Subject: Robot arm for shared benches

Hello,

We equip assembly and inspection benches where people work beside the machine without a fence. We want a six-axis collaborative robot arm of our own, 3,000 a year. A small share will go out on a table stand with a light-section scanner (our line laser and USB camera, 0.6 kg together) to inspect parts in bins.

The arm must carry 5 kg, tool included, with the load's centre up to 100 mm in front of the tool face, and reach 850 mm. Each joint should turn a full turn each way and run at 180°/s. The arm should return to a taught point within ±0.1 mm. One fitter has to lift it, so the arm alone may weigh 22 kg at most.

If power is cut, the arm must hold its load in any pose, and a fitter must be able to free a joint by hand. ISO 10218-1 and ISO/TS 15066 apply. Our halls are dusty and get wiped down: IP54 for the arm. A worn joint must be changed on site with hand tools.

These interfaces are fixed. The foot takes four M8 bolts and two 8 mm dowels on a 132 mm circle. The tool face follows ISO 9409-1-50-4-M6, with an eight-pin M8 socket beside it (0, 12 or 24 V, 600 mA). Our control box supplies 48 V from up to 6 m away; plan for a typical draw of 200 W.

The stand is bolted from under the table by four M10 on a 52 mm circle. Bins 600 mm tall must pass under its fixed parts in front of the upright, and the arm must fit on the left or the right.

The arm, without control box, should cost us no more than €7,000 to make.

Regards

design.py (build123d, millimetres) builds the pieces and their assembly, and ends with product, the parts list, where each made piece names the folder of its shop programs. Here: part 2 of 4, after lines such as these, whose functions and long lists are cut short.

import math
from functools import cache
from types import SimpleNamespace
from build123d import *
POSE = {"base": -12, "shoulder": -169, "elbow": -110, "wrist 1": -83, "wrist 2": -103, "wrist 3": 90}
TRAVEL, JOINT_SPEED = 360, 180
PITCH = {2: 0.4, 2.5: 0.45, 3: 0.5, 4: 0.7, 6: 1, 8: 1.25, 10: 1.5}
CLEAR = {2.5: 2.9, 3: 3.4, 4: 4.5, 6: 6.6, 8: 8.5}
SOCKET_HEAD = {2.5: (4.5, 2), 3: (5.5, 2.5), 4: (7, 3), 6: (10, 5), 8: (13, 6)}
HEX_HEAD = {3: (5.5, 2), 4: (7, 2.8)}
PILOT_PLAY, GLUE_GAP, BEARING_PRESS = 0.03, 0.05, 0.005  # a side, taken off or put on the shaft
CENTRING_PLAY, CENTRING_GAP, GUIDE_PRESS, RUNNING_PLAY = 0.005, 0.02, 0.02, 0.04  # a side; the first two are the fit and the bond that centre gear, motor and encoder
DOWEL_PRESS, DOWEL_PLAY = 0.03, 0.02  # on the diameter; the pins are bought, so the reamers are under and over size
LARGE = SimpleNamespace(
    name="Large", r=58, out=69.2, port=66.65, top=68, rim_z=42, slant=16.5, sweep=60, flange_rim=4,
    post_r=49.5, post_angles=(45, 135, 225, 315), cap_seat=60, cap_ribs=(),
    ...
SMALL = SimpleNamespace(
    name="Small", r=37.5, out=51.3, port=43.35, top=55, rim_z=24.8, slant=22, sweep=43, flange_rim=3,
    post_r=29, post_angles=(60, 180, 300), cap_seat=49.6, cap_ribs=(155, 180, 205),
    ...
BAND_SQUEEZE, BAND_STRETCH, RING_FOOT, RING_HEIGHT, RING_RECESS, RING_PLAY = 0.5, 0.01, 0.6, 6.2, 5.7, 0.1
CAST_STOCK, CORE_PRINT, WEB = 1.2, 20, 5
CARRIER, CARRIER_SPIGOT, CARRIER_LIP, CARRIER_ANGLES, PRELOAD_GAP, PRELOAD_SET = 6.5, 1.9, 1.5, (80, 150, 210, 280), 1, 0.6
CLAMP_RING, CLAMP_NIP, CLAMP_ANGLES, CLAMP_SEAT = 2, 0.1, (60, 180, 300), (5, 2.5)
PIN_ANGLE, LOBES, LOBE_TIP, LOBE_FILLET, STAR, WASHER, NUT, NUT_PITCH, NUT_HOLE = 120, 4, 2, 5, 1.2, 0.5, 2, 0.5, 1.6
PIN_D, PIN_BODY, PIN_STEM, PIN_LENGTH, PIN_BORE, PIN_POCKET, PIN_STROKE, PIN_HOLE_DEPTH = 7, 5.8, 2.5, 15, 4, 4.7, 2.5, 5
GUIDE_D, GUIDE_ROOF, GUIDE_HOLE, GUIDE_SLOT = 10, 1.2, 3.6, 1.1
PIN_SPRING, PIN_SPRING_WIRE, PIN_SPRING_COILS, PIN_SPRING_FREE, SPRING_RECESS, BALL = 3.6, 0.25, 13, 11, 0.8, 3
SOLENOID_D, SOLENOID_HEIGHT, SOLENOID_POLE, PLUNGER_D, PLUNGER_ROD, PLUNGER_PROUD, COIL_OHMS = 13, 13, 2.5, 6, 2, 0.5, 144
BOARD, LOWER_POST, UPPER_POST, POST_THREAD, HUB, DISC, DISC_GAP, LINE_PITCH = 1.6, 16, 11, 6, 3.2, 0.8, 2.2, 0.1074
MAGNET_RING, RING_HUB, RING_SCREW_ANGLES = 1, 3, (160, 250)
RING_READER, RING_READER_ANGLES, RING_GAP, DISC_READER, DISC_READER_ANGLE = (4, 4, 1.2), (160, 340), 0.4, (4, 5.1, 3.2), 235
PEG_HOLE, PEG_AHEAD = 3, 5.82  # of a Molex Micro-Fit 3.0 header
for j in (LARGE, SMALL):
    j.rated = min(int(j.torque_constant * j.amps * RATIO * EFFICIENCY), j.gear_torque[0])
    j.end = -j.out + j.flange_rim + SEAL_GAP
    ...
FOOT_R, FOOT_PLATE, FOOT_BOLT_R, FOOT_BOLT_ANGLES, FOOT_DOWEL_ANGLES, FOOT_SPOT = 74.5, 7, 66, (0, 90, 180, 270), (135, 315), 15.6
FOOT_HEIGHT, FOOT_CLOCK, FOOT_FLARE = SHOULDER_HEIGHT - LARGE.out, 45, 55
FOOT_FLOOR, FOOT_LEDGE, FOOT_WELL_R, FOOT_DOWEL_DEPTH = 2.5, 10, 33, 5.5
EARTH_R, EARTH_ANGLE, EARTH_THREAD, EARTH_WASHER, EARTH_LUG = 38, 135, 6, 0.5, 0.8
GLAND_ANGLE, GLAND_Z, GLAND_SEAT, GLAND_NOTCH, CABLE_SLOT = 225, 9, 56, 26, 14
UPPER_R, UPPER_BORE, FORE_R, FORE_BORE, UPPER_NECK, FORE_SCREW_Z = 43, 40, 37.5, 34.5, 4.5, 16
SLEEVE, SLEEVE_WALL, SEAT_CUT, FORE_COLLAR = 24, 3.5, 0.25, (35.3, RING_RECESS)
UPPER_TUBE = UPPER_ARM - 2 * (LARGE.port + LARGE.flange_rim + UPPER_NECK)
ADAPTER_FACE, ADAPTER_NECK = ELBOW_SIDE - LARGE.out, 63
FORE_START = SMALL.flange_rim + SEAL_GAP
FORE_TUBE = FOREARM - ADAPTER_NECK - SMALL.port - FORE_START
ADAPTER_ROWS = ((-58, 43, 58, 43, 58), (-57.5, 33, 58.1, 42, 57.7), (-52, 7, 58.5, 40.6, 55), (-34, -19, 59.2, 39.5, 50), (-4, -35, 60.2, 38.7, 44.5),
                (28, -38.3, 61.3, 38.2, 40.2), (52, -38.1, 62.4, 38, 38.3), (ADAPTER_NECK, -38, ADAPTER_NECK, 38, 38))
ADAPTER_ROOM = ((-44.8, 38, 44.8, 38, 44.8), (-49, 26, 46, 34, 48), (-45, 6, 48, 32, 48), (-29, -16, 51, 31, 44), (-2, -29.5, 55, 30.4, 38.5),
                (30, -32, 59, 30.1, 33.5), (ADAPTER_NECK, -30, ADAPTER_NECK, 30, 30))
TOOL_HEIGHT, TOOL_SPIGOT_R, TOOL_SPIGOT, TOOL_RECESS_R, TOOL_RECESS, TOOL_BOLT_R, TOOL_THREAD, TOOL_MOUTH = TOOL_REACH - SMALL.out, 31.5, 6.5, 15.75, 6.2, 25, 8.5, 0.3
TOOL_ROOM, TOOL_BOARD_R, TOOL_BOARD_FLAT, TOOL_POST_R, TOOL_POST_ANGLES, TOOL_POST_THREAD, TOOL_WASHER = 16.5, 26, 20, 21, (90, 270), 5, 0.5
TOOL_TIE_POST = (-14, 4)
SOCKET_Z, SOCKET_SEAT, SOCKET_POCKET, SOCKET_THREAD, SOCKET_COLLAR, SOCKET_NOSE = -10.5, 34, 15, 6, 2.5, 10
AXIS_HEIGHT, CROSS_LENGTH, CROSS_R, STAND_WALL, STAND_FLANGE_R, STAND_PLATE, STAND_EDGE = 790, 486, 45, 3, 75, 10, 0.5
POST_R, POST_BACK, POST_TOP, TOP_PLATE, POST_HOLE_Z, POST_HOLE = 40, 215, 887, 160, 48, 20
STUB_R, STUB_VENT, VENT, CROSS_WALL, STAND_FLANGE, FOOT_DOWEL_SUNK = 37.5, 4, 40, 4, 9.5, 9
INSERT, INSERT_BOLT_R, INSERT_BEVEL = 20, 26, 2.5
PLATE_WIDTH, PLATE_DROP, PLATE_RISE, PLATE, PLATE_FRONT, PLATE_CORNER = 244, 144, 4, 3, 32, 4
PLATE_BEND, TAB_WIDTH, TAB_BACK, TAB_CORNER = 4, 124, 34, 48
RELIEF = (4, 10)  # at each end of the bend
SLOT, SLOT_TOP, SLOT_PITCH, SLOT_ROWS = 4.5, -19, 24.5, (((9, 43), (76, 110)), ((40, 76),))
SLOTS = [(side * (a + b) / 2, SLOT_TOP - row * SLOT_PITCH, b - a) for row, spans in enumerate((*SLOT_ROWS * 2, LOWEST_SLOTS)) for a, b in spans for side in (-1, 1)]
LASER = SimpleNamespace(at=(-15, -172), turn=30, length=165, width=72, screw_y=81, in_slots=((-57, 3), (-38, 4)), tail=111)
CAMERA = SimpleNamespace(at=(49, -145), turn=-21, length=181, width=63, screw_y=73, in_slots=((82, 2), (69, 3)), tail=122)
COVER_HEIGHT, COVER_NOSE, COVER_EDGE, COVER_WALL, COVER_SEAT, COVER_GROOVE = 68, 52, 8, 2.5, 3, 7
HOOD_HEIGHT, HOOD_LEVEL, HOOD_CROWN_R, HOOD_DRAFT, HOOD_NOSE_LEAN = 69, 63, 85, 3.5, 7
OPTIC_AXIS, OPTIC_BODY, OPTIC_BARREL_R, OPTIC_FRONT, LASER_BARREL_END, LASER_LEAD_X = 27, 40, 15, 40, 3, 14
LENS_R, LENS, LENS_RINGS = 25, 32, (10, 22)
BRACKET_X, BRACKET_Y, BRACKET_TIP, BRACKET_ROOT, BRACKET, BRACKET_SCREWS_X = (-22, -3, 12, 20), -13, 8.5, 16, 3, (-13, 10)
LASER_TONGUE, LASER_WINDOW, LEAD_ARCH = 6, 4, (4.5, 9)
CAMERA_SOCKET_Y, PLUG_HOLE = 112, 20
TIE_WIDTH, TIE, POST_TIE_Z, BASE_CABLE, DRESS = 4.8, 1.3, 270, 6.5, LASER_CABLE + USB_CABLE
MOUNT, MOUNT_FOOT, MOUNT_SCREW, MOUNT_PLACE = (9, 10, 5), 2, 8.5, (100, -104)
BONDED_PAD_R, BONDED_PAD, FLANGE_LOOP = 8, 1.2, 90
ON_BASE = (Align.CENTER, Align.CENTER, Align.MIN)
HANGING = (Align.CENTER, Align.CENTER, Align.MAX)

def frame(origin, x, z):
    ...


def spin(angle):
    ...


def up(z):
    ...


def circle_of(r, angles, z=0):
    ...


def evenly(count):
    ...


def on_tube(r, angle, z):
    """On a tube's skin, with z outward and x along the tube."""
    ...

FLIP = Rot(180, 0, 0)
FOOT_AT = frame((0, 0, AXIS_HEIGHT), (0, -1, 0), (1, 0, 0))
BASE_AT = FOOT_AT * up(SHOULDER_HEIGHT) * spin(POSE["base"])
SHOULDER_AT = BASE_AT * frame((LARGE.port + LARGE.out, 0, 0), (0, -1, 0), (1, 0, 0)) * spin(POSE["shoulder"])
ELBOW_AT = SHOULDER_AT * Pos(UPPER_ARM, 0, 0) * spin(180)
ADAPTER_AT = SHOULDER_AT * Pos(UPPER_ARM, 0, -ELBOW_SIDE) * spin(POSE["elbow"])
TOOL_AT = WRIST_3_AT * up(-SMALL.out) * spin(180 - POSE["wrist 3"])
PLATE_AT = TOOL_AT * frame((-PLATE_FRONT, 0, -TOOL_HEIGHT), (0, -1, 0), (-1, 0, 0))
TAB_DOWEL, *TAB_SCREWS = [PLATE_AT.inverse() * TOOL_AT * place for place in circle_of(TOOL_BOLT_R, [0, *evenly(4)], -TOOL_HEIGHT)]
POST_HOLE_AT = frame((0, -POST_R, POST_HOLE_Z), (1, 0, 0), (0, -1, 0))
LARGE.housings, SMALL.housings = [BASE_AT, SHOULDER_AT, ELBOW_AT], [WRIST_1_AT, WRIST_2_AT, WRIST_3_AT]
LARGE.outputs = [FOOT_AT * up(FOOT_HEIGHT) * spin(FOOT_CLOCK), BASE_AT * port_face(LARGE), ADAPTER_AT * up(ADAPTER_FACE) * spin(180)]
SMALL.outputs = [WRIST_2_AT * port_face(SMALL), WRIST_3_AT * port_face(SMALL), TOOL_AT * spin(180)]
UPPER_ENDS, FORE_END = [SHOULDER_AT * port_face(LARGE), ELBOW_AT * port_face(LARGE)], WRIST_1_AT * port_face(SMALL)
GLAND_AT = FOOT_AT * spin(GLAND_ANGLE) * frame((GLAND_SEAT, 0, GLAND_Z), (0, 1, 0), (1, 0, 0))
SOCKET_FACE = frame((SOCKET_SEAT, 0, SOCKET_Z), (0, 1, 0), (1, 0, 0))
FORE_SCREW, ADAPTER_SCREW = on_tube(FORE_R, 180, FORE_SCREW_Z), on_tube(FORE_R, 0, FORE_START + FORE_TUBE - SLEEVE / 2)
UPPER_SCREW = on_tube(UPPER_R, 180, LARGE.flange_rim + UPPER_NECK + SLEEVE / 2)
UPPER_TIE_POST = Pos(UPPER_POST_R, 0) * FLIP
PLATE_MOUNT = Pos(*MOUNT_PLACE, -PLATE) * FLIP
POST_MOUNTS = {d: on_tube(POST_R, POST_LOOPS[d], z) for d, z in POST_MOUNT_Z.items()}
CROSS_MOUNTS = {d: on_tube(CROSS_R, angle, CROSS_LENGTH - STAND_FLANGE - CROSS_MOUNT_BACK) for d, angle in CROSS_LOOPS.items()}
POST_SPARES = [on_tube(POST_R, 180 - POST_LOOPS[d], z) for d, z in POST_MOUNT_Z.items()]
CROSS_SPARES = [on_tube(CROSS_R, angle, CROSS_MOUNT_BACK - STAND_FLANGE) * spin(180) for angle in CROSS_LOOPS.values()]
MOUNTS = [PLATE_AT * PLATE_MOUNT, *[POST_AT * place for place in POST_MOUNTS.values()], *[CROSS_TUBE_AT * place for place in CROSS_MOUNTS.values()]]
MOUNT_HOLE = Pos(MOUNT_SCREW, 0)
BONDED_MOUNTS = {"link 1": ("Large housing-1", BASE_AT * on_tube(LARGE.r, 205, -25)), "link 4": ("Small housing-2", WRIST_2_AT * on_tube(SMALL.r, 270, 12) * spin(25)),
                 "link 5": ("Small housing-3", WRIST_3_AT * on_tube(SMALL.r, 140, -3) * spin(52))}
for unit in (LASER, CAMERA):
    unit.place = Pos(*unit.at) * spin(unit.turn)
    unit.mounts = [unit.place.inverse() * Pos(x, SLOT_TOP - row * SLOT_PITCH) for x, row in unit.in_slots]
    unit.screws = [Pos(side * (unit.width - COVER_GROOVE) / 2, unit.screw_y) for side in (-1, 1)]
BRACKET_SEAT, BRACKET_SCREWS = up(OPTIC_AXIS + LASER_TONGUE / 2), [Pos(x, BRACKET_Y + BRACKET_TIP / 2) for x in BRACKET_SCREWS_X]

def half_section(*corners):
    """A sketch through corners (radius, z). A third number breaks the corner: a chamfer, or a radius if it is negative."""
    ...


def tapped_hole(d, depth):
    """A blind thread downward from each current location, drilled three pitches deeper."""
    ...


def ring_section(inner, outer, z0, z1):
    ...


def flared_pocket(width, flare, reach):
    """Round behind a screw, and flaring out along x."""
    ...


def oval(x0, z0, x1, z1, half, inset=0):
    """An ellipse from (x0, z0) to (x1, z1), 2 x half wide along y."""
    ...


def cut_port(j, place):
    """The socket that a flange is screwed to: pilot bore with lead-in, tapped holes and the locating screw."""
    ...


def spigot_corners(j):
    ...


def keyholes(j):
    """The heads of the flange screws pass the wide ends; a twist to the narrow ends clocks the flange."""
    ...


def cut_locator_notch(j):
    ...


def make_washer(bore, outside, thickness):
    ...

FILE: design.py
def make_pin_guide():
    """Backs the pin at the height of the star, whose lobes pass through the slot; the roof keeps the pin in. A blade in the slot clocks it in the press."""
    r, roof = GUIDE_D / 2 + GUIDE_PRESS, PIN_BODY + PIN_STROKE
    with BuildPart() as guide:
        revolve(half_section((PIN_D / 2, 0, 0.3), (r, 0, 0.4), (r, roof + GUIDE_ROOF), (GUIDE_HOLE / 2, roof + GUIDE_ROOF), (GUIDE_HOLE / 2, roof), (PIN_D / 2, roof)), Axis.Z)
        with Locations((-GUIDE_SLOT, 0, PIN_BODY)):
            Box(GUIDE_D, 2 * GUIDE_D, PIN_STROKE, align=(Align.MAX, Align.CENTER, Align.MIN), mode=Mode.SUBTRACT)
    return guide.part


def make_pin_spring():
    """0.24 N with the pin up, six times the weight of pin and plunger, and 0.45 N with it down."""
    return make_washer(PIN_SPRING - 2 * PIN_SPRING_WIRE, PIN_SPRING, SPRING_RECESS + PIN_POCKET)


def make_solenoid():
    """Pulled in with 48 V for 0.1 s, it starts the pin with 1.4 N (0.7 N hot, on 43 V); chopped to 12 V and 1 W, it holds it with 1.3 N hot."""
    bore, eye = PLUNGER_D / 2 + 0.05, PLUNGER_ROD / 2 + 0.05
    with BuildPart() as solenoid:
        revolve(half_section((eye, 0), (SOLENOID_D / 2, 0), (SOLENOID_D / 2, SOLENOID_HEIGHT, 0.5), (eye, SOLENOID_HEIGHT), (eye, SOLENOID_HEIGHT - 1),
                             (bore, SOLENOID_HEIGHT - 1), (bore, SOLENOID_POLE), (eye, SOLENOID_POLE)), Axis.Z)
        with Locations(circle_of(SOLENOID_D / 2, (90, 270))):
            Box(3, 2, 0.5, align=ON_BASE)  # solder tabs
    return solenoid.part


def make_plunger():
    """In the solenoid's frame, pulled in. Without power its tail stands 3 out of the back, where a finger pushes it to free the brake."""
    r, rod, top = PLUNGER_D / 2, PLUNGER_ROD / 2, SOLENOID_HEIGHT - 1 - PIN_STROKE
    tip, tail = PIN_LENGTH - PIN_HOLE_DEPTH - LOWER_POST - BOARD, SOLENOID_HEIGHT + PLUNGER_PROUD
    with BuildPart() as plunger:
        revolve(half_section((0, tip), (rod, tip, 0.2), (rod, SOLENOID_POLE), (r, SOLENOID_POLE), (r, top), (rod, top), (rod, tail, 0.3), (0, tail)), Axis.Z)
    return plunger.part


def hub_screw(j):
    return frame((-j.flats / 2 - 3, 0, -HUB / 2), (0, 1, 0), (-1, 0, 0))


def make_encoder_hub(j):
    """It stops on the shaft's shoulder, which sets the reader's gap; its origin is on the face that carries the code disc."""
    with BuildPart() as hub:
        revolve(half_section((j.hub_seat_r + 2 * CENTRING_PLAY, -HUB, 0.1), (j.magnet_r + 4, -HUB, 0.3), (j.magnet_r + 4, 0), (j.magnet_r + 1.5 - GLUE_GAP, 0), (j.magnet_r + 1.5 - GLUE_GAP, DISC),
                             (j.magnet_r + 0.5, DISC), (j.magnet_r + 0.5, 0), (j.hub_seat_r + 2 * CENTRING_PLAY, 0)), Axis.Z)
        with Locations(hub_screw(j)):
            Cylinder(1, 10, mode=Mode.SUBTRACT)
    return hub.part


def make_code_disc(j):
    with BuildPart() as disc:
        revolve(half_section((j.magnet_r + 1.5, 0, 0.2), (j.magnet_r + 6.5, 0), (j.magnet_r + 6.5, DISC), (j.magnet_r + 1.5, DISC)), Axis.Z)
    return disc.part


def ring_screws(j):
    return [on_tube(j.journal_r + 3, angle, -RING_HUB / 2) for angle in RING_SCREW_ANGLES]


def make_ring_hub(j):
    """It slides on the cable tube until a gauge on the standoffs gives the readers' gap, and two set screws hold it there. With it off, flange and tube
    draw out of the joint. Its origin is on the face that carries the magnet ring."""
    bore, pilot = j.journal_r + 2 * CENTRING_PLAY, j.magnet_bore / 2 - CENTRING_GAP
    with BuildPart() as hub:
        revolve(half_section((bore, -RING_HUB, 0.2), (j.magnet_r, -RING_HUB, 0.2), (j.magnet_r, 0), (pilot, 0), (pilot, MAGNET_RING - 0.2, 0.2), (bore, MAGNET_RING - 0.2)), Axis.Z)
        with Locations(ring_screws(j)):
            Cylinder(1, 8, mode=Mode.SUBTRACT)  # M2
    return hub.part


def make_magnet_ring(j):
    """Bonded onto its hub's pilot; two opposite readers cancel what it runs out."""
    return make_washer(j.magnet_bore, 2 * j.magnet_r, MAGNET_RING)


def make_reader(size):
    with BuildPart() as reader:
        Box(*size, align=HANGING)
    return reader.part


def make_drive_board(j):
    with BuildPart() as board:
        with BuildSketch():
            Circle(j.board_r)
            split(bisect_by=Plane.YZ.offset(j.board_flat), keep=Keep.BOTTOM)
            Circle(j.bush_r, mode=Mode.SUBTRACT)
            with Locations(circle_of(j.post_r, j.post_angles)):
                Circle(1.6, mode=Mode.SUBTRACT)
            with Locations(circle_of(j.pin_r, [PIN_ANGLE])):
                Circle(PLUNGER_ROD / 2 + 1, mode=Mode.SUBTRACT)
            if j is LARGE:
                with Locations(j.sockets["J1"], j.sockets["J2"]), Locations((PEG_AHEAD, 0)):
                    Circle(PEG_HOLE / 2, mode=Mode.SUBTRACT)
        extrude(amount=BOARD)
    return board.part


def make_shaft_seal(shaft_r, outside, width):
    """Its rubber coat is 0.2 over the bore, and its lip is drawn a little into the shaft."""
    r = outside / 2 + 0.1
    with BuildPart() as seal:
        revolve(half_section((r, 0), (r, width, 0.3), (shaft_r + 0.6, width), (shaft_r - 0.03, 0.8), (shaft_r + 0.7, 0.4), (shaft_r + 1.4, width - 1), (r - 1, width - 1), (r - 1, 0)), Axis.Z)
    return seal.part


# ---- Foot, arms, tool flange

def make_foot():
    with BuildPart() as foot:
        revolve(half_section((0, 0), (FOOT_R, 0, 0.5), (FOOT_R, FOOT_PLATE, 1), (LARGE.r, FOOT_PLATE + 3, -5), (LARGE.r, FOOT_HEIGHT, 0.3), (LARGE.port_r, FOOT_HEIGHT),
                             (LARGE.port_r, FOOT_LEDGE), (FOOT_WELL_R, FOOT_LEDGE, 0.5), (FOOT_WELL_R, FOOT_FLOOR, -1), (0, FOOT_FLOOR)), Axis.Z)
        cut_port(LARGE, up(FOOT_HEIGHT) * spin(FOOT_CLOCK))
        for place in circle_of(FOOT_BOLT_R, FOOT_BOLT_ANGLES, FOOT_PLATE):
            extrude(place * flared_pocket(FOOT_SPOT, FOOT_FLARE, FOOT_SPOT), amount=FOOT_HEIGHT, dir=(0, 0, 1), mode=Mode.SUBTRACT)
            with Locations(place):
                Hole(CLEAR[8] / 2)
        with Locations(circle_of(FOOT_BOLT_R, FOOT_DOWEL_ANGLES)):
            Cylinder((8 + DOWEL_PLAY) / 2, FOOT_DOWEL_DEPTH, align=ON_BASE, mode=Mode.SUBTRACT)
        with Locations(circle_of(EARTH_R, [EARTH_ANGLE], FOOT_LEDGE)):
            tapped_hole(4, EARTH_THREAD)  # for the earth lug
        with BuildSketch():
            with Locations(spin(GLAND_ANGLE) * Pos(GLAND_SEAT + 20, 0)):
                RectangleRounded(40, GLAND_NOTCH, 3.5)
        extrude(amount=FOOT_HEIGHT, mode=Mode.SUBTRACT)
        with BuildSketch(Plane.XY.offset(FOOT_FLOOR)):
            with Locations(spin(GLAND_ANGLE) * Pos(FOOT_WELL_R, 0)):
                SlotOverall(2 * (LARGE.port_r - 0.3 - FOOT_WELL_R), CABLE_SLOT)
        extrude(amount=FOOT_LEDGE, mode=Mode.SUBTRACT)
        with Locations(FOOT_AT.inverse() * GLAND_AT):
            Cylinder(6, 16, align=HANGING, mode=Mode.SUBTRACT)  # M12 x 1.5
    return foot.part


def make_upper_flange():
    j, sleeve_r = LARGE, UPPER_BORE + SEAT_CUT - GLUE_GAP
    neck = j.flange_rim + UPPER_NECK
    with BuildPart() as flange:
        revolve(half_section(*spigot_corners(j), (UPPER_R, j.flange_rim, -4), (UPPER_R, neck), (sleeve_r, neck), (sleeve_r, neck + SLEEVE, 0.8),
                             (sleeve_r - SLEEVE_WALL, neck + SLEEVE, 0.5), (sleeve_r - SLEEVE_WALL, 0, 0.5), (j.port_r - j.spigot_wall, 0)), Axis.Z)
        with Locations(circle_of(j.bolt_r, j.flange_angles, j.flange_rim)):
            Hole(CLEAR[j.screw] / 2)
        cut_locator_notch(j)
        with Locations(UPPER_TIE_POST):
            tapped_hole(3, POST_THREAD + 0.2)
        with Locations(UPPER_SCREW):
            Cylinder(1.5, 8, align=HANGING, mode=Mode.SUBTRACT)  # M3
    return flange.part


def upper_tube_holes():
    return [on_tube(UPPER_R, 180, z) for z in (SLEEVE / 2, UPPER_TUBE - SLEEVE / 2)]


def make_upper_tube():
    seat = UPPER_BORE + SEAT_CUT
    with BuildPart() as tube:
        revolve(half_section((seat, 0, 0.4), (UPPER_R, 0), (UPPER_R, UPPER_TUBE), (seat, UPPER_TUBE, 0.4), (seat, UPPER_TUBE - SLEEVE - 1), (UPPER_BORE, UPPER_TUBE - SLEEVE - 2),
                             (UPPER_BORE, SLEEVE + 2), (seat, SLEEVE + 1)), Axis.Z)
        with Locations(upper_tube_holes()):
            Cylinder(1.55, 8, mode=Mode.SUBTRACT)
    return tube.part


def adapter_skin():
    with BuildPart() as skin:
        loft([oval(*row) for row in ADAPTER_ROWS])
        extrude(oval(*ADAPTER_ROWS[0]), amount=ADAPTER_FACE - ADAPTER_ROWS[0][1], dir=(0, 0, 1))
    return skin.part


def adapter_core():
    with BuildPart() as core:
        loft([oval(*row) for row in ADAPTER_ROOM])
        extrude(oval(*ADAPTER_ROOM[0]), amount=ADAPTER_FACE - ADAPTER_ROOM[0][1] + CORE_PRINT, dir=(0, 0, 1))
        extrude(oval(*ADAPTER_ROOM[-1]), amount=SLEEVE + CORE_PRINT, dir=(1, 0, 0))
    return core.part


def make_adapter():
    with BuildPart() as adapter:
        add(adapter_skin())
        with BuildSketch(Plane.YZ.offset(ADAPTER_NECK)):
            Circle(FORE_BORE + SEAT_CUT - GLUE_GAP)
        extrude(amount=SLEEVE)
        chamfer(adapter.edges().sort_by(Axis.X)[-1], 0.8)
        add(adapter_core(), mode=Mode.SUBTRACT)
        cut_port(LARGE, up(ADAPTER_FACE) * spin(180))
        with Locations(ADAPTER_AT.inverse() * FORE_END * ADAPTER_SCREW):
            Cylinder(1.5, 9, align=HANGING, mode=Mode.SUBTRACT)  # M3
    return adapter.part


def make_forearm_tube():
    """From the wrist's end, where the slide ring and the flange's collar lie in it, to the elbow's."""
    seat, ring_r = FORE_BORE + SEAT_CUT, SMALL.slide_ring[1] + RING_PLAY
    with BuildPart() as tube:
        revolve(half_section((ring_r, 0, 0.2), (FORE_R, 0), (FORE_R, FORE_TUBE, 0.3), (seat, FORE_TUBE, 0.4), (seat, FORE_TUBE - SLEEVE - 1), (FORE_BORE, FORE_TUBE - SLEEVE - 2),
                             (FORE_BORE, SLEEVE + 2), (seat, SLEEVE + 1), (seat, RING_RECESS, 0.1), (ring_r, RING_RECESS)), Axis.Z)
        with Locations([up(-FORE_START) * screw for screw in (FORE_SCREW, ADAPTER_SCREW)]):
            Cylinder(1.55, 8, mode=Mode.SUBTRACT)
    return tube.part


def make_forearm_flange():
    j, sleeve_r, (collar_r, collar) = SMALL, FORE_BORE + SEAT_CUT - GLUE_GAP, FORE_COLLAR
    end, bore = FORE_START + SLEEVE, j.hub_r - 4.5
    with BuildPart() as flange:
        revolve(half_section(*spigot_corners(j)[:-1], (j.r, j.flange_rim), (j.hub_r, j.flange_rim), (j.hub_r, FORE_START), (collar_r, FORE_START), (collar_r, FORE_START + collar),
                             (sleeve_r, FORE_START + collar), (sleeve_r, end, 0.8), (sleeve_r - SLEEVE_WALL, end, 0.5), (sleeve_r - SLEEVE_WALL, FORE_START + 4.5, -1),
                             (bore, FORE_START + 4.5, 0.5), (bore, 0, 0.5), (j.port_r - j.spigot_wall, 0)), Axis.Z)
        extrude(keyholes(j), amount=j.flange_rim, mode=Mode.SUBTRACT)
        cut_locator_notch(j)
        with Locations(FORE_SCREW):
            Cylinder(1.5, 8, align=HANGING, mode=Mode.SUBTRACT)  # M3
    return flange.part


def tool_board_holes(z=0):
    return [*circle_of(TOOL_POST_R, TOOL_POST_ANGLES, z), Pos(*TOOL_TIE_POST, z)]


def make_tool_flange():
    """Tool face to ISO 9409-1-50-4-M6."""
    j, step = SMALL, TOOL_SPIGOT - TOOL_HEIGHT
    with BuildPart() as flange:
        revolve(half_section((0, -TOOL_ROOM), (j.port_r, -TOOL_ROOM, -0.5), (j.port_r, 0), (j.r, 0, 0.3), (j.r, step, 1.5), (TOOL_SPIGOT_R, step, -0.5), (TOOL_SPIGOT_R, -TOOL_HEIGHT, 0.6),
                             (TOOL_RECESS_R, -TOOL_HEIGHT, 0.5), (TOOL_RECESS_R, TOOL_RECESS - TOOL_HEIGHT), (0, TOOL_RECESS - TOOL_HEIGHT)), Axis.Z)
        cut_port(j, spin(180))
        with Locations([place * FLIP for place in circle_of(TOOL_BOLT_R, evenly(4), -TOOL_HEIGHT)]):
            tapped_hole(6, TOOL_THREAD)
        with Locations(tool_board_holes(-TOOL_ROOM)):
            tapped_hole(3, TOOL_POST_THREAD)
        with Locations((TOOL_BOLT_R, 0, -TOOL_HEIGHT)):
            Cylinder(3, TOOL_RECESS, align=ON_BASE, mode=Mode.SUBTRACT)
        with Locations(circle_of(TOOL_BOLT_R, [0, *evenly(4)], -TOOL_HEIGHT)):
            Cone(3 + TOOL_MOUTH, 3, TOOL_MOUTH, align=ON_BASE, mode=Mode.SUBTRACT)
        with BuildSketch(Plane(SOCKET_FACE)):
            RectangleRounded(SOCKET_POCKET, SOCKET_POCKET, 2.5)
        extrude(amount=5, mode=Mode.SUBTRACT)
        with Locations(SOCKET_FACE):
            Cylinder(4, 10, align=HANGING, mode=Mode.SUBTRACT)  # M8 x 1
    return flange.part


def make_tool_board():
    with BuildPart() as board:
        with BuildSketch():
            Circle(TOOL_BOARD_R)
            split(bisect_by=Plane.YZ.offset(TOOL_BOARD_FLAT), keep=Keep.BOTTOM)
            with Locations(tool_board_holes()):
                Circle(1.6, mode=Mode.SUBTRACT)
        extrude(amount=BOARD)
    return board.part


def make_tool_socket():
    """M8, eight pins, IEC 61076-2-104."""
    with BuildPart() as socket:
        revolve(half_section((0, -SOCKET_THREAD), (4, -SOCKET_THREAD, 0.4), (4, 0), (5, 0), (5, SOCKET_COLLAR, 0.4), (4, SOCKET_COLLAR),
                             (4, SOCKET_NOSE, 0.5), (2.8, SOCKET_NOSE), (2.8, 4), (0, 4)), Axis.Z)
        with Locations(up(4), *circle_of(1.8, evenly(7), 4)):
            Cylinder(0.3, 4.5, align=ON_BASE)
    return socket.part


def make_socket_cap():
    """Screws onto the unused socket."""
    top = SOCKET_NOSE + 2
    with BuildPart() as cap:
        revolve(half_section((4, SOCKET_COLLAR + 1.5), (5, SOCKET_COLLAR + 1.5, 0.3), (5, top, -2.5), (0, top), (0, SOCKET_NOSE), (4, SOCKET_NOSE)), Axis.Z)
    return cap.part


# ---- Stand

def cut_mount_holes(mounts):
    with Locations([mount * MOUNT_HOLE for mount in mounts]):
        Cylinder(2, 10, mode=Mode.SUBTRACT)  # M4


def make_post():
    with BuildPart() as post:
        revolve(ring_section(POST_R - STAND_WALL, POST_R, 0, POST_TOP), Axis.Z)
        with Locations(POST_HOLE_AT):
            Cylinder(POST_HOLE / 2, POST_R, mode=Mode.SUBTRACT)
        cut_mount_holes([*POST_MOUNTS.values(), *POST_SPARES])
    return post.part


def make_post_insert():
    """The stand's mounting face, welded flush into the post: four M10 bolts come up through the table."""
    r = POST_R - STAND_WALL - 0.1
    with BuildPart() as insert:
        revolve(half_section((0, 0), (r, 0, INSERT_BEVEL), (r, INSERT, 1), (0, INSERT)), Axis.Z)
        with Locations(circle_of(INSERT_BOLT_R, evenly(4))):
            Hole(5)
    return insert.part


def make_cross_tube():
    with BuildPart() as tube:
        revolve(ring_section(CROSS_R - CROSS_WALL, CROSS_R, 0, CROSS_LENGTH - 2 * STAND_FLANGE), Axis.Z)
        cut_mount_holes([*CROSS_MOUNTS.values(), *CROSS_SPARES])
    return tube.part


def make_stub():
    """Along y from the cross tube's axis to the post's, with a saddle at each end"""
    with BuildPart() as stub:
        with BuildSketch(Plane.XZ):
            Circle(STUB_R)
            Circle(STUB_R - STAND_WALL, mode=Mode.SUBTRACT)
        extrude(amount=-POST_BACK)
        Cylinder(CROSS_R, 4 * STUB_R, rotation=(0, 90, 0), mode=Mode.SUBTRACT)
        with Locations((0, POST_BACK, 0)):
            Cylinder(POST_R, 4 * STUB_R, mode=Mode.SUBTRACT)
        with Locations((0, POST_BACK / 2, -STUB_R)):
            Cylinder(STUB_VENT / 2, STUB_R, mode=Mode.SUBTRACT)  # vent for welding
    return stub.part


def make_stand_flange():
    with BuildPart() as flange:
        Cylinder(STAND_FLANGE_R, STAND_FLANGE, align=ON_BASE)
        Hole(VENT / 2)
        chamfer(flange.edges().group_by(Axis.Z)[-1], STAND_EDGE)
        with Locations(circle_of(FOOT_BOLT_R, FOOT_BOLT_ANGLES)):
            Hole(4)  # M8
        with Locations(circle_of(FOOT_BOLT_R, FOOT_DOWEL_ANGLES)):
            Hole((8 - DOWEL_PRESS) / 2)
    return flange.part


def make_top_plate():
    with BuildPart() as plate:
        with BuildSketch():
            RectangleRounded(TOP_PLATE, TOP_PLATE, 5)
        extrude(amount=STAND_PLATE)
    return plate.part


# ---- Scanner

def plate_face():
    with BuildSketch() as face:
        with Locations((0, (PLATE_RISE - PLATE_DROP) / 2)):
            RectangleRounded(PLATE_WIDTH, PLATE_RISE + PLATE_DROP, PLATE_CORNER)
        Rectangle(TAB_WIDTH + 2 * RELIEF[0], 2 * RELIEF[1], mode=Mode.SUBTRACT)
        for x, y, length in SLOTS:
            with Locations((x, y)):
                SlotOverall(length, SLOT, mode=Mode.SUBTRACT)
        with Locations(CAMERA.place * Pos(0, CAMERA_SOCKET_Y)):
            Circle(PLUG_HOLE / 2, mode=Mode.SUBTRACT)
    return face.sketch


def make_scanner_plate():
    outer = PLATE_BEND + PLATE
    with BuildPart() as plate:
        extrude(plate_face(), amount=-PLATE)
        with Locations([unit.place * screw for unit in (LASER, CAMERA) for screw in unit.screws]):
            Hole(1.5)  # M3
        cut_mount_holes([PLATE_MOUNT])
        with BuildSketch(Plane.YZ) as tab:
            Polygon((-RELIEF[1], 0), (-RELIEF[1], -PLATE), (-PLATE, -PLATE), (-PLATE, -PLATE_FRONT - TAB_BACK), (0, -PLATE_FRONT - TAB_BACK), (0, 0), align=None)
            fillet(tab.vertices().sort_by_distance((0, 0))[0], outer)
            fillet(tab.vertices().sort_by_distance((-PLATE, -PLATE))[0], PLATE_BEND)
        extrude(amount=TAB_WIDTH / 2, both=True)
        fillet(plate.edges().filter_by(Axis.Y).group_by(Axis.Z)[0], TAB_CORNER)  # the cables slide past
        with Locations(TAB_SCREWS):  # ISO 9409-1-50-4-M6
            Hole(CLEAR[6] / 2, PLATE)
        with Locations(TAB_DOWEL):
            Hole((6 - DOWEL_PRESS) / 2, PLATE)
    return plate.part


def camera_hood(inset, foot):
    """Flat drafted sides and an arched back."""
    tail, high = CAMERA.length - inset, COVER_HEIGHT - inset
    with BuildPart() as body:
        with BuildSketch(Plane.YZ):
            with BuildLine():
                back = Spline((inset + 2, COVER_NOSE - inset), (CAMERA.screw_y, high), (tail - 24, high - 26), (tail, foot), tangents=((1, 0.4), (0.12, -1)))
                Polyline(back @ 1, (inset, foot), back @ 0)
            make_face()
        extrude(amount=CAMERA.width, both=True)
        with BuildSketch(Plane.XZ):
            with Locations((0, foot)):
                Trapezoid(CAMERA.width - 2 * inset, 2 * COVER_HEIGHT, 88.5, align=(Align.CENTER, Align.MIN))
        extrude(amount=-2 * CAMERA.length, mode=Mode.INTERSECT)
        fillet([edge for edge in body.edges() if edge.center().Z > 1], COVER_EDGE - inset)
    return body.part

def laser_hood(inset, foot):
    """Full height at the nose; the crown runs on round the arc of the back, and so rounds the tail."""
    back_r = ((LASER.length - HOOD_LEVEL) ** 2 + HOOD_HEIGHT ** 2) / (2 * HOOD_HEIGHT)
    centre, half, top = HOOD_HEIGHT - back_r, LASER.width / 2 + 5, HOOD_HEIGHT - inset
    eaves = HOOD_HEIGHT - HOOD_CROWN_R + math.sqrt((HOOD_CROWN_R - inset) ** 2 - half ** 2)
    with BuildPart() as body:
        with BuildSketch(Plane.XZ.offset(-HOOD_LEVEL), mode=Mode.PRIVATE) as crown:
            with BuildLine():
                ThreePointArc((-half, eaves), (0, top), (half, eaves))
                Polyline((half, eaves), (half, centre), (-half, centre), (-half, eaves))
            make_face()
        extrude(crown.sketch, amount=HOOD_LEVEL + 5, dir=(0, -1, 0))
        revolve(crown.sketch, Axis((0, HOOD_LEVEL, centre), (-1, 0, 0)), 90)
        with BuildSketch(Plane.XY.offset(foot)):
            with Locations((0, -10)):
                Rectangle(LASER.width - 2 * inset, 2 * LASER.length, align=(Align.CENTER, Align.MIN))
        extrude(amount=2 * HOOD_HEIGHT, taper=HOOD_DRAFT, mode=Mode.INTERSECT)
        split(bisect_by=Plane(Pos(0, inset) * Rot(-90 - HOOD_NOSE_LEAN, 0, 0)))
        walls = [face for face in body.faces().filter_by(GeomType.PLANE) if face.center().Z > 1]
        fillet([edge for edge in body.edges() if edge.center().Z > 1 and any(edge in wall.edges() for wall in walls)], COVER_EDGE - inset)
    return body.part


def hood(unit, inset):
    """A cover's body, or the room inside it, with a screw groove in each side; y runs from nose to tail."""
    with BuildPart() as body:
        add((laser_hood if unit is LASER else camera_hood)(inset, -1 if inset else 0))
        for side, screw in zip((-1, 1), unit.screws):
            with BuildSketch(Plane.XY.offset(-2 if inset else COVER_SEAT)):
                with Locations(screw * Pos(side * 5, 0)):
                    SlotCenterToCenter(10, COVER_GROOVE + 2 * inset)
            extrude(amount=COVER_HEIGHT + 5, taper=-1, mode=Mode.SUBTRACT)
    return body.part


def cover_openings(unit):
    """Arches, open toward the plate, for the barrel at the nose and the laser's cable at the tail."""
    barrel, cable = (0, 0, OPTIC_BARREL_R + 0.5, OPTIC_AXIS), (LASER_LEAD_X, LASER.length - 5, *LEAD_ARCH)
    with BuildPart() as arches:
        for x, y, r, z in (barrel, cable) if unit is LASER else (barrel,):
            lean = math.radians(4)
            x0, z0 = r * math.cos(lean), z + r * math.sin(lean)
            with BuildSketch(Plane.XZ.offset(-y).shift_origin((x, y, 0))):
                with BuildLine():
                    ThreePointArc((x0, z0), (0, z + r), (-x0, z0))
                    Polyline((-x0, z0), (-x0 - (z0 + 1) * math.tan(lean), -1), (x0 + (z0 + 1) * math.tan(lean), -1), (x0, z0))
                make_face()
            extrude(amount=10, both=True)
    return arches.part


def make_cover(unit):
    with BuildPart() as cover:
        add(hood(unit, 0))
        add(hood(unit, COVER_WALL), mode=Mode.SUBTRACT)
        add(cover_openings(unit), mode=Mode.SUBTRACT)
        with Locations(unit.screws):
            Cylinder(CLEAR[3] / 2, COVER_SEAT, align=ON_BASE, mode=Mode.SUBTRACT)
    return cover.part


def bracket_outline():
    """A finger that tapers toward its tip; its root passes the arch in the cover's nose."""
    tip, left, right, heel = BRACKET_X
    with BuildSketch() as outline:
        with Locations((0, BRACKET_Y)):
            Polygon((tip, 0), (heel, 0), (heel, BRACKET_TIP), (right, BRACKET_ROOT), (left, BRACKET_ROOT), (tip, BRACKET_TIP), align=None)
        fillet(outline.vertices(), 1)
    return outline.sketch


def make_laser_bracket():
    """Clamps the line lens in the laser's tongue."""
    with BuildPart() as bracket:
        extrude(bracket_outline(), amount=BRACKET)
        with Locations(BRACKET_SCREWS):
            Hole(CLEAR[2.5] / 2)
    return bracket.part


def make_optic(unit):
    """The camera with its lens, or the line laser with the flat tongue that carries its line lens."""
    with BuildPart() as optic:
        with Locations((0, OPTIC_FRONT, 0)):
            Box(OPTIC_BODY, unit.tail - OPTIC_FRONT, OPTIC_AXIS + OPTIC_BARREL_R + 2, align=(Align.CENTER, Align.MIN, Align.MIN))
        barrel = frame((0, OPTIC_FRONT, OPTIC_AXIS), (1, 0, 0), (0, -1, 0))
        if unit is CAMERA:
            with Locations(barrel):
                Cylinder(OPTIC_BARREL_R, OPTIC_FRONT + 4, align=ON_BASE)
            with Locations(barrel * up(OPTIC_FRONT + 2)):
                Cylinder(LENS_R, LENS, align=ON_BASE)
                with Locations(up(LENS)):
                    Cone(16, 22, 5, align=HANGING, mode=Mode.SUBTRACT)
                for z in LENS_RINGS:  # iris and focus ring, each with its thumb screw
                    with Locations(up(z + 4)):
                        Torus(LENS_R, 0.5, mode=Mode.SUBTRACT)
                    with Locations(on_tube(LENS_R - 1, 20, z)):
                        Cylinder(2, 6, align=ON_BASE)
        else:
            with Locations(barrel):
                Cylinder(OPTIC_BARREL_R, OPTIC_FRONT - LASER_BARREL_END, align=ON_BASE)
            extrude(BRACKET_SEAT * bracket_outline(), amount=-LASER_TONGUE)
            with Locations([BRACKET_SEAT * screw for screw in BRACKET_SCREWS]):
                Hole(1.25, LASER_TONGUE)  # M2.5
            with Locations(barrel * up(OPTIC_FRONT - BRACKET_Y)):
                Hole(LASER_WINDOW / 2, 2)  # the light sheet stands square to the plate, and the camera sees it at 51 degrees
        with Locations([mount * FLIP for mount in unit.mounts]):
            tapped_hole(4, 8)
    return optic.part


def make_strap(r, width, thickness, loops, tab=0):
    """A band round a tube, with a loop for each bundle that it holds: {its diameter: its angle}. A hook-and-loop strap's rounded tab overlaps it beside the loop."""
    with BuildPart() as strap:
        if tab:
            revolve(ring_section(r, r + 2 * thickness, -width / 2, width / 2), Axis.Z)
            with BuildSketch(Plane.YZ):
                RectangleRounded(2 * tab, width, width / 3)
            extrude(amount=2 * r, mode=Mode.INTERSECT)
            Box(4 * r, max(loops) + thickness, width, mode=Mode.SUBTRACT)
        with BuildSketch():
            for grown, mode in ((thickness, Mode.ADD), (0, Mode.SUBTRACT)):
                Circle(r + grown, mode=mode)
                for d, angle in loops.items():
                    with Locations(loop_at(r, thickness, angle, d)):
                        RectangleRounded(d + 2 * grown, d + 2 * grown, 3, mode=mode)
        extrude(amount=width / 2, both=True)
    return strap.part


def tie_slot():
    with BuildPart() as slot:
        with Locations(up(1.5)):
            Box(TIE_WIDTH + 0.4, MOUNT[1], 2, align=ON_BASE)
    return slot.part


def make_bonded_mount():
    """A saddle for a tie on a round pad, which is bedded in epoxy: the sealed housings get no hole."""
    with BuildPart() as mount:
        Cylinder(BONDED_PAD_R, BONDED_PAD, align=ON_BASE)
        Box(*MOUNT, align=ON_BASE)
        add(tie_slot(), mode=Mode.SUBTRACT)
    return mount.part


def make_tie_mount():
    """A saddle for the tie at the origin, and a foot for its screw along x."""
    with BuildPart() as mount:
        with BuildSketch():
            with Locations((MOUNT_SCREW / 2, 0)):
                SlotCenterToCenter(MOUNT_SCREW, MOUNT[1] - 1)
        extrude(amount=MOUNT_FOOT)
        Box(*MOUNT, align=ON_BASE)
        add(tie_slot(), mode=Mode.SUBTRACT)
        with Locations(MOUNT_HOLE):
            Hole(CLEAR[4] / 2)
    return mount.part


def loop_at(r, thickness, angle, d):
    return spin(angle) * Pos(r + thickness + d / 2, 0)


# ---- Standard parts

def cut_key_socket(key, top, depth):
    with BuildSketch(Plane.XY.offset(top)) as socket:
        RegularPolygon(key / 2, 6, major_radius=False)
    extrude(socket.sketch, amount=-depth, mode=Mode.SUBTRACT)


@cache
def make_cap_screw(d, length):
    head, key = SOCKET_HEAD[d]
    with BuildPart() as screw:
        revolve(half_section((0, -length), (d / 2, -length, 0.12 * d), (d / 2, 0), (head / 2, 0), (head / 2, d, 0.1 * d), (0, d)), Axis.Z)
        cut_key_socket(key, d, 0.55 * d)
    return screw.part


def make_button_screw(d, length):
    with BuildPart() as screw:
        revolve(half_section((0, -length), (d / 2, -length, 0.12 * d), (d / 2, 0), (0.95 * d, 0), (0.95 * d, 0.55 * d, -0.45 * d), (0, 0.55 * d)), Axis.Z)
        cut_key_socket(0.625 * d, 0.55 * d, 0.35 * d)
    return screw.part


def make_hex_screw(d, length):
    flats, head = HEX_HEAD[d]
    with BuildPart() as screw:
        with BuildSketch():
            RegularPolygon(flats / 2, 6, major_radius=False)
        extrude(amount=head)
        Cylinder(d / 2, length, align=HANGING)
    return screw.part


def make_set_screw(d, length):
    with BuildPart() as screw:
        Cylinder(d / 2, length, align=HANGING)
        cut_key_socket(d / 2, 0, 0.4 * d)
    return screw.part


def make_dowel(d, length):
    with BuildPart() as dowel:
        Cylinder(d / 2, length, align=ON_BASE)
        chamfer(dowel.edges().filter_by(GeomType.CIRCLE), d / 10)
    return dowel.part


def make_standoff(height):
    with BuildPart() as standoff:
        with BuildSketch():
            RegularPolygon(2.5, 6, major_radius=False, rotation=30)
        extrude(amount=height)
        Cylinder(1.5, POST_THREAD, align=HANGING)
        with Locations(up(height)):
            Hole(1.5, POST_THREAD + 1)
    return standoff.part


def make_inner_ring(j):
    with BuildPart() as ring:
        revolve(half_section((j.shaft_r, 0, 0.3), (j.bearing[3] / 2, 0), (j.bearing[3] / 2, j.bearing_width), (j.shaft_r, j.bearing_width, 0.3)), Axis.Z)
        with Locations(up(j.bearing_width / 2)):
            Torus(j.bearing[3] / 2 + BALL / 3, BALL / 2 + 0.02, mode=Mode.SUBTRACT)
    return ring.part


def make_outer_ring(j):
    with BuildPart() as ring:
        revolve(half_section((j.bearing[3] / 2 + 0.05, 0), (j.bearing_r, 0, 0.3), (j.bearing_r, j.bearing_width, 0.3), (j.bearing[3] / 2 + 0.05, j.bearing_width)), Axis.Z)
        with Locations(up(j.bearing_width / 2)):
            Torus(j.bearing[3] / 2 + BALL / 3, BALL / 2)  # the row of balls
    return ring.part


def make_oring(bore, cord):
    with BuildPart() as ring:
        Torus((bore + cord) / 2, cord / 2)
    return ring.part


def make_gland():
    with BuildPart() as gland:
        with BuildSketch():
            RegularPolygon(7.5, 6, major_radius=False)
        extrude(amount=3.5)
        revolve(half_section((0, -8), (6, -8), (6, 5.5), (8.35, 5.5), (8.35, 16), (6, 22), (0, 22)), Axis.Z)
        Hole(BASE_CABLE / 2)
    return gland.part


# ---- Copies, bodies and order

def in_housings(j, piece, places=(Location(),)):
    return [at * place * piece for at in j.housings for place in places]


def on_outputs(j, piece, places=(Location(),)):
    return [at * place * piece for at in j.outputs for place in places]


def in_gaps(j, piece, places):
    """The forearm's flange is closed like a small joint's, and comes fourth."""
    return [at * place * piece for at in j.outputs + [FORE_END] * (j is SMALL) for place in places]


def in_all_joints(piece, places):
    return [copy for j in (LARGE, SMALL) for copy in in_housings(j, piece, places(j))]


def upward(r, count, z):
    return [place * FLIP for place in circle_of(r, evenly(count), z)]


def point(at, x=0, y=0, z=0):
    return [round(v, 4) for v in (at * Pos(x, y, z)).position]


def way(at, x=0, y=0, z=0):
    return [round(v, 7) for v in ((at * Pos(x, y, z)).position - at.position).normalized()]


def copies(piece, count, before=0):
    return [f"{piece}-{before + n + 1}" for n in range(count)]


def put(what, direction=None, travel=40, **more):
    step = {"put": [what] if isinstance(what, str) else what, **more}
    return {**step, "from": direction, "travel": travel} if direction else step


def group(name, *steps):
    return {"group": name, "steps": list(steps)}


LINKS = ("stand", "link 1", "upper arm", "forearm", "link 4", "link 5", "tool")
GEAR_PARTS = ("flexspline", "outer race", "inner race", "circular spline", "wave generator")


class JointModule:
    """One of the six joints: the names of its copies, what each moves with, and how they go together."""

    def __init__(self, index):
        self.index, self.name, self.j = index, list(POSE)[index], (LARGE, SMALL)[index // 3]
        j, rides = self.j, index < 2  # the base's and the shoulder's housings ride on the link that they drive
        self.at, self.output_at, self.sense = j.housings[index % 3], j.outputs[index % 3], 1 if j is LARGE else -1
        self.output_sense = -self.sense if rides else self.sense
        self.link, self.output_link = LINKS[index + rides], LINKS[index + 1 - rides]
        self.rotor, self.brake, self.pin, self.star = (f"{self.name} {part}" for part in ("rotor", "brake", "brake pin", "brake star"))
        posts = len(j.post_angles)
        self.counts = {"cap screw": posts, "Sealing washer": posts, "Lower standoff": posts + 1, "Upper standoff": posts, "flange screw": len(j.flange_angles), "gear screw": j.gear_screws,
                       "spline screw": j.ring_screws, "carrier screw": len(CARRIER_ANGLES), "bearing inner ring": 2, "bearing outer ring": 2, "friction washer": 2,
                       "clamp screw": len(CLAMP_ANGLES), "Ring screw": len(RING_SCREW_ANGLES), "Ring reader": len(RING_READER_ANGLES)}

    def all(self, *pieces):
        """Pieces with a capital letter are shared by both sizes."""
        names = []
        for piece in pieces:
            count = self.counts.get(piece, 1)
            if piece[0].isupper():
                names += copies(piece, count, sum(m.counts.get(piece, 1) for m in MODULES[:self.index]))
            else:
                names += copies(f"{self.j.name} {piece}", count, self.index % 3 * count)
        return names

    def __call__(self, piece, n=0):
        return self.all(piece)[n]

    def bodies(self):
        return {
            self.link: self.all("housing", "cap", "cap gasket", "cap screw", "Sealing washer", "flexspline", "outer race", "brim O-ring", "gear screw", "shaft seal", "stator", "Stator pin", "bearing outer ring",
                                "preload washer", "bearing carrier", "clamp ring", "clamp screw", "lead bush", "carrier screw", "drive board", "tube bush", "grommet", "Lower standoff",
                                "Upper standoff", "Solenoid", "Pin guide", "Pin spring", "Disc reader", "Ring reader", "slide ring", "band"),
            self.output_link: self.all("output flange", "cable tube", "end seal", "flange screw", "inner race", "circular spline", "spline O-ring", "spline screw",
                                       "ring hub", "Ring screw", "magnet ring"),
            self.rotor: self.all("motor shaft", "rotor", "wave generator", "bearing inner ring", "circlip", "brake spacer", "friction washer", "brake spring", "brake nut",
                                 "encoder hub", "hub screw", "code disc"),
            self.brake: self.all("Plunger"), self.pin: self.all("Brake pin"), self.star: self.all("brake star")}

    def joins(self):
        pairs = [("stator", "housing", "glue"), ("rotor", "motor shaft", "glue"), ("shaft seal", "housing", "press"), ("cable tube", "output flange", "glue"),
                 ("magnet ring", "ring hub", "glue"), ("code disc", "encoder hub", "glue"), ("Pin guide", "bearing carrier", "press"), ("lead bush", "bearing carrier", "glue"),
                 ("end seal", "output flange", "press"), ("Stator pin", "housing", "press"), ("cap gasket", "cap", "glue"),
                 ("Solenoid", "drive board", "solder"), ("Disc reader", "drive board", "solder"), ("tube bush", "drive board", "glue")]
        return [*[[self(a), self(b), how] for a, b, how in pairs], *[[ring, self("motor shaft"), "press"] for ring in self.all("bearing inner ring")],
                *[[reader, self("drive board"), "solder"] for reader in self.all("Ring reader")]]

    def joints(self):
        axis, angle = way(self.at, z=self.sense), POSE[self.name]
        return [{"name": self.name, "type": "hinge", "on": LINKS[self.index], "moves": LINKS[self.index + 1], "at": point(self.output_at, z=self.j.roller_from), "axis": axis, "range": [-TRAVEL - angle, TRAVEL - angle]},
                {"name": self.rotor, "type": "hinge", "on": self.link, "moves": self.rotor, "at": point(self.at), "axis": way(self.at, z=self.output_sense)},
                *[{"name": body, "type": "slide", "on": self.link, "moves": body, "at": self.on_pin(z), "axis": way(self.at, z=1), "range": [0, PIN_STROKE]}
                  for body, z in ((self.brake, self.j.board_top + SOLENOID_HEIGHT / 2 - self.j.pin_z), (self.pin, PIN_BODY / 2))],
                # A slip clutch, not a setting: friction turns the star with the shaft until the pin catches it
                {"name": self.star, "type": "hinge", "on": self.rotor, "moves": self.star, "at": point(self.at, z=self.j.star_z + STAR / 2), "axis": way(self.at, z=1),
                 "holds_by": [self("friction washer", 1), self("brake star")]}]

    def on_pin(self, z):
        return point(self.at * spin(PIN_ANGLE), self.j.pin_r, 0, self.j.pin_z + z)

    def built(self):
        """The module as it is assembled on the bench, still without its cap."""
        top, bottom, name = way(self.at, z=1), way(self.at, z=-1), self.name
        brake_stack = [self("brake spacer"), self("friction washer"), self("brake star"), self("friction washer", 1), self("brake spring"), self("brake nut")]
        return [
            put(self("housing")), put(self("Stator pin"), way(self.at, x=1)), put(self("stator"), top, 90), put(self("preload washer"), top, 90),
            group(f"{name} carrier", put(self("bearing carrier")), put(self("Pin spring"), top, 15), put(self("Brake pin"), top, 15), put(self("Pin guide"), top, 20), put(self("lead bush"), top, 15)),
            group(f"{name} shaft", put(self("motor shaft")), put(self("rotor"), bottom, 90), put([self("bearing inner ring"), self("bearing outer ring")], bottom, 60), put(self("clamp ring"), top),
                  put([self("bearing inner ring", 1), self("bearing outer ring", 1)], top), put(f"@{name} carrier", top), put(self.all("clamp screw"), top), *[put(piece, top) for piece in brake_stack]),
            put(f"@{name} shaft", top, 130), put(self.all("carrier screw"), top, 50),
            put(self("shaft seal"), bottom, 50), put(self("brim O-ring"), bottom, 50), put(self.all(*GEAR_PARTS), bottom, 50), put(self.all("gear screw"), bottom, 50),
            put(self("circlip"), bottom, 20), put(self("spline O-ring"), bottom, 20), put(self("slide ring"), bottom, 20),
            group(f"{name} output", put(self("output flange")), put(self("end seal"), top, 20), put(self("cable tube"), top, 20)),
            put(f"@{name} output", bottom, 125), put(self.all("spline screw"), bottom),
            group(f"{name} disc", put(self("encoder hub")), put(self("code disc"), top, 10)),
            put(f"@{name} disc", top), put(self("hub screw"), way(self.at, x=-1), 55), put(self.all("Lower standoff"), top, 50),
            group(f"{name} ring", put(self("ring hub")), put(self("magnet ring"), top, 10)),
            put(f"@{name} ring", top), *[put(screw, way(self.at * place, z=1), 55) for screw, place in zip(self.all("Ring screw"), ring_screws(self.j))],
            group(f"{name} board", put(self("drive board")), put(self.all("Disc reader", "Ring reader"), bottom, 10), put(self.all("Solenoid", "Plunger"), top), put(self("tube bush"), top, 15)),
            put(f"@{name} board", top, 50), put(self.all("Upper standoff"), top)]

    def closed(self):
        top = way(self.at, z=1)
        return [put(self("grommet"), top, 10), group(f"{self.name} cap", put(self("cap")), put(self("cap gasket"), way(self.at, z=-1), 50)),
                put(f"@{self.name} cap", top, 50), put(self.all("Sealing washer"), top, 25), put(self.all("cap screw"), top, 25)]


MODULES = BASE, SHOULDER, ELBOW, WRIST_1, WRIST_2, WRIST_3 = [JointModule(index) for index in range(6)]


def twisted_on(what, j, at, side, gap):
    """A keyhole joint: side is 1 if what comes has the keyholes, and -1 if it has the screws. The band then closes the gap."""
    return [put(what, way(at, z=side), 25, turn={"at": point(at), "axis": way(at, z=1), "angle": -side * j.twist}),
            put(f"{j.name} band-{gap}", in_place="wound")]  # the band is a closed ring that is stretched on


def assembly_order():
    def screws_for(module):
        return put(module.all("flange screw"), way(module.output_at, z=1), 20)

    def tube_screws(end):
        at, count = UPPER_ENDS[end], len(LARGE.flange_angles)
        return [put(screw, path=[[14 * v for v in way(at, z=1)], [30 * v for v in way(at * spin(angle), x=1)]])
                for screw, angle in zip(copies("Upper tube screw", count, end * count), LARGE.flange_angles)]

    def tie_mount(n):
        return [put(f"{piece}-{n + 1}", way(MOUNTS[n], z=1), 15) for piece in ("Tie mount", "Mount screw")]

    def wrist_locked(n):
        return put(f"Wrist locating screw-{n + 1}", way([*SMALL.outputs, FORE_END][n], x=1), 20)

    along_upper, along_fore, from_tool, from_front = way(SHOULDER_AT, x=1), way(ADAPTER_AT, x=1), way(TOOL_AT, z=-1), way(PLATE_AT, z=1)
    return [
        group("cross tube", put("Cross tube-1"), put("Stand flange-1", [1, 0, 0]), put("Stand flange-2", [-1, 0, 0])),
        put("Post-1"), put("Post insert-1", [0, 0, -1]), put("Stub-1", [0, -1, 0]), put("@cross tube", [0, -1, 0]), put("Top plate-1", [0, 0, 1]),
        put(copies("Foot dowel", 2), [1, 0, 0], 20), *[step for n in range(1, len(MOUNTS)) for step in tie_mount(n)],
        group("foot", put("Foot-1"), put("Cable gland-1", way(GLAND_AT, z=1)), put("Earth washer-1", [1, 0, 0]), put("Earth screw-1", [1, 0, 0]), screws_for(BASE)),
        put("@foot", [1, 0, 0]), put(copies("Foot washer", 4), [1, 0, 0], 25), put(copies("Foot bolt", 4), [1, 0, 0], 25),
        group("base", *BASE.built()), *twisted_on("@base", LARGE, BASE.output_at, 1, 1), put("Locating screw-1", way(BASE.output_at, x=1)),
        screws_for(SHOULDER), group("shoulder", *SHOULDER.built()), *twisted_on("@shoulder", LARGE, SHOULDER.output_at, 1, 2), put("Locating screw-2", way(BASE_AT, z=1)),
        group("upper tube", put("Upper flange-1"), put("Upper tube-1", along_upper), put("Upper flange-2", along_upper), put(copies("Clocking screw", 2), way(SHOULDER_AT, z=-1), 15),
              put("Tie post-2", way(SHOULDER_AT, x=-1)), put("Tie post-3", along_upper)),
        put("@upper tube", along_upper), *tube_screws(0), put("Locating screw-4", way(SHOULDER_AT, z=1)),
        group("elbow", *ELBOW.built()), put("@elbow", along_upper), *tube_screws(1), put("Locating screw-5", way(ELBOW_AT, z=1)),
        group("forearm", put("Elbow adapter-1"), put("Forearm tube-1", along_fore), put("Clocking screw-3", way(FORE_END, x=1), 15), put("Small slide ring-4", along_fore),
              put("Forearm flange-1", along_fore), put("Forearm screw-1", way(FORE_END, x=-1), 15), screws_for(ELBOW)),
        *twisted_on("@forearm", LARGE, ELBOW.output_at, -1, 3), put("Locating screw-3", way(ELBOW.output_at, x=1)),
        group("wrist 1", *WRIST_1.built(), put(copies("Small flange screw", 8, 24), way(FORE_END, z=1), 20)), *twisted_on("@wrist 1", SMALL, FORE_END, -1, 4), wrist_locked(3),
        group("wrist 2", *WRIST_2.built(), screws_for(WRIST_1)), *twisted_on("@wrist 2", SMALL, WRIST_1.output_at, -1, 1), wrist_locked(0),
        group("wrist 3", *WRIST_3.built(), screws_for(WRIST_2)), *twisted_on("@wrist 3", SMALL, WRIST_2.output_at, -1, 2), wrist_locked(1),
        group("tool flange", put("Tool flange-1"), put(copies("Tool board washer", 3), way(TOOL_AT, z=1)), put("Tool board-1", way(TOOL_AT, z=1)),
              put([*copies("Tool board screw", 2), "Tie post-1"], way(TOOL_AT, z=1)), put("Tool socket-1", way(TOOL_AT, x=1)), put("Socket cap-1", way(TOOL_AT, x=1)), screws_for(WRIST_3)),
        *twisted_on("@tool flange", SMALL, TOOL_AT, -1, 3), wrist_locked(2),
        *[step for module in MODULES for step in module.closed()],
        group("plate", put("Scanner plate-1"), put("Tool dowel-1", way(TOOL_AT, z=1), 15)), put("@plate", from_tool, 20), put(copies("Tool screw", 4), from_tool, 20),
        *tie_mount(0), put(["Line laser-1", "Camera-1"], from_front), put(copies("Optic screw", 4), way(PLATE_AT, z=-1), 15),
        put("Laser bracket-1", from_front, 20), put(copies("Bracket screw", 2), from_front, 20),
        put(["Laser cover-1", "Camera cover-1"], from_front, 80), put(copies("Cover screw", 4), from_front, 80),
        *[put(f"Bonded mount-{n}", way(at, z=1), 15) for n, (_, at) in enumerate(BONDED_MOUNTS.values(), 1)],
        put(["Upper strap-1", "Forearm strap-1", "Post tie-1", "Stub tie-1", "Flange tie-1"], in_place="tied")]


def all_bodies():
    bodies = {link: [] for link in LINKS}
    bodies["stand"] += ["Post-1", "Foot-1"]
    bodies["link 1"] += ["Locating screw-2"]
    bodies["upper arm"] += ["Upper tube-1", *copies("Upper flange", 2), *copies("Upper tube screw", 20), *copies("Locating screw", 2, 3), *copies("Clocking screw", 2),
                            *copies("Tie post", 2, 1), "Upper strap-1"]
    bodies["forearm"] += ["Elbow adapter-1", "Locating screw-3", "Forearm tube-1", "Forearm flange-1", "Forearm screw-1", *copies("Small flange screw", 8, 24),
                          "Small slide ring-4", "Small band-4", "Forearm strap-1", "Clocking screw-3", "Wrist locating screw-4"]
    bodies["link 4"] += ["Wrist locating screw-1"]
    bodies["link 5"] += ["Wrist locating screw-2"]
    bodies["tool"] += ["Tool flange-1", "Tool board-1", *copies("Tool board washer", 3), *copies("Tool board screw", 2), "Tool socket-1", "Tool dowel-1", "Scanner plate-1",
                       *copies("Tool screw", 4), "Line laser-1", "Camera-1", *copies("Optic screw", 4), "Laser cover-1", "Camera cover-1", *copies("Cover screw", 4), "Tie mount-1",
                       "Mount screw-1", "Tie post-1", "Socket cap-1", "Flange tie-1", "Wrist locating screw-3", "Laser bracket-1", *copies("Bracket screw", 2)]
    for n, link in enumerate(BONDED_MOUNTS, 1):
        bodies[link].append(f"Bonded mount-{n}")
    for module in MODULES:
        for body, names in module.bodies().items():
            bodies.setdefault(body, []).extend(names)
    return bodies


GREY, BLUE, BRIGHT, POLISHED = "#68686c paint", "#8db6d8 plastic", "aluminium", "chrome"
AL, SHEET_AL, STAINLESS, FREE_STEEL = "aluminium 6061-T6", "aluminium 5052-H32", "stainless steel 304", "free-cutting steel 11SMnPb30"
CAST_AL = "aluminium A356"  # the foundry also heat-treats its castings


def made(name, material, finish, **more):
    return {name: {"folder": name.lower().replace(" ", "_"), "material": material, "finish": finish, **more}}


def bought(name, what, material=None, finish=None, **more):
    return {name: {"bought": what, **({"material": material} if material else {}), **({"finish": finish} if finish else {}), **more}}


def thread(male, d, place, length, pitch=None):
    return {"male": male, "d": d, "pitch": pitch or PITCH[d], "from": point(place), "to": point(place, z=length)}
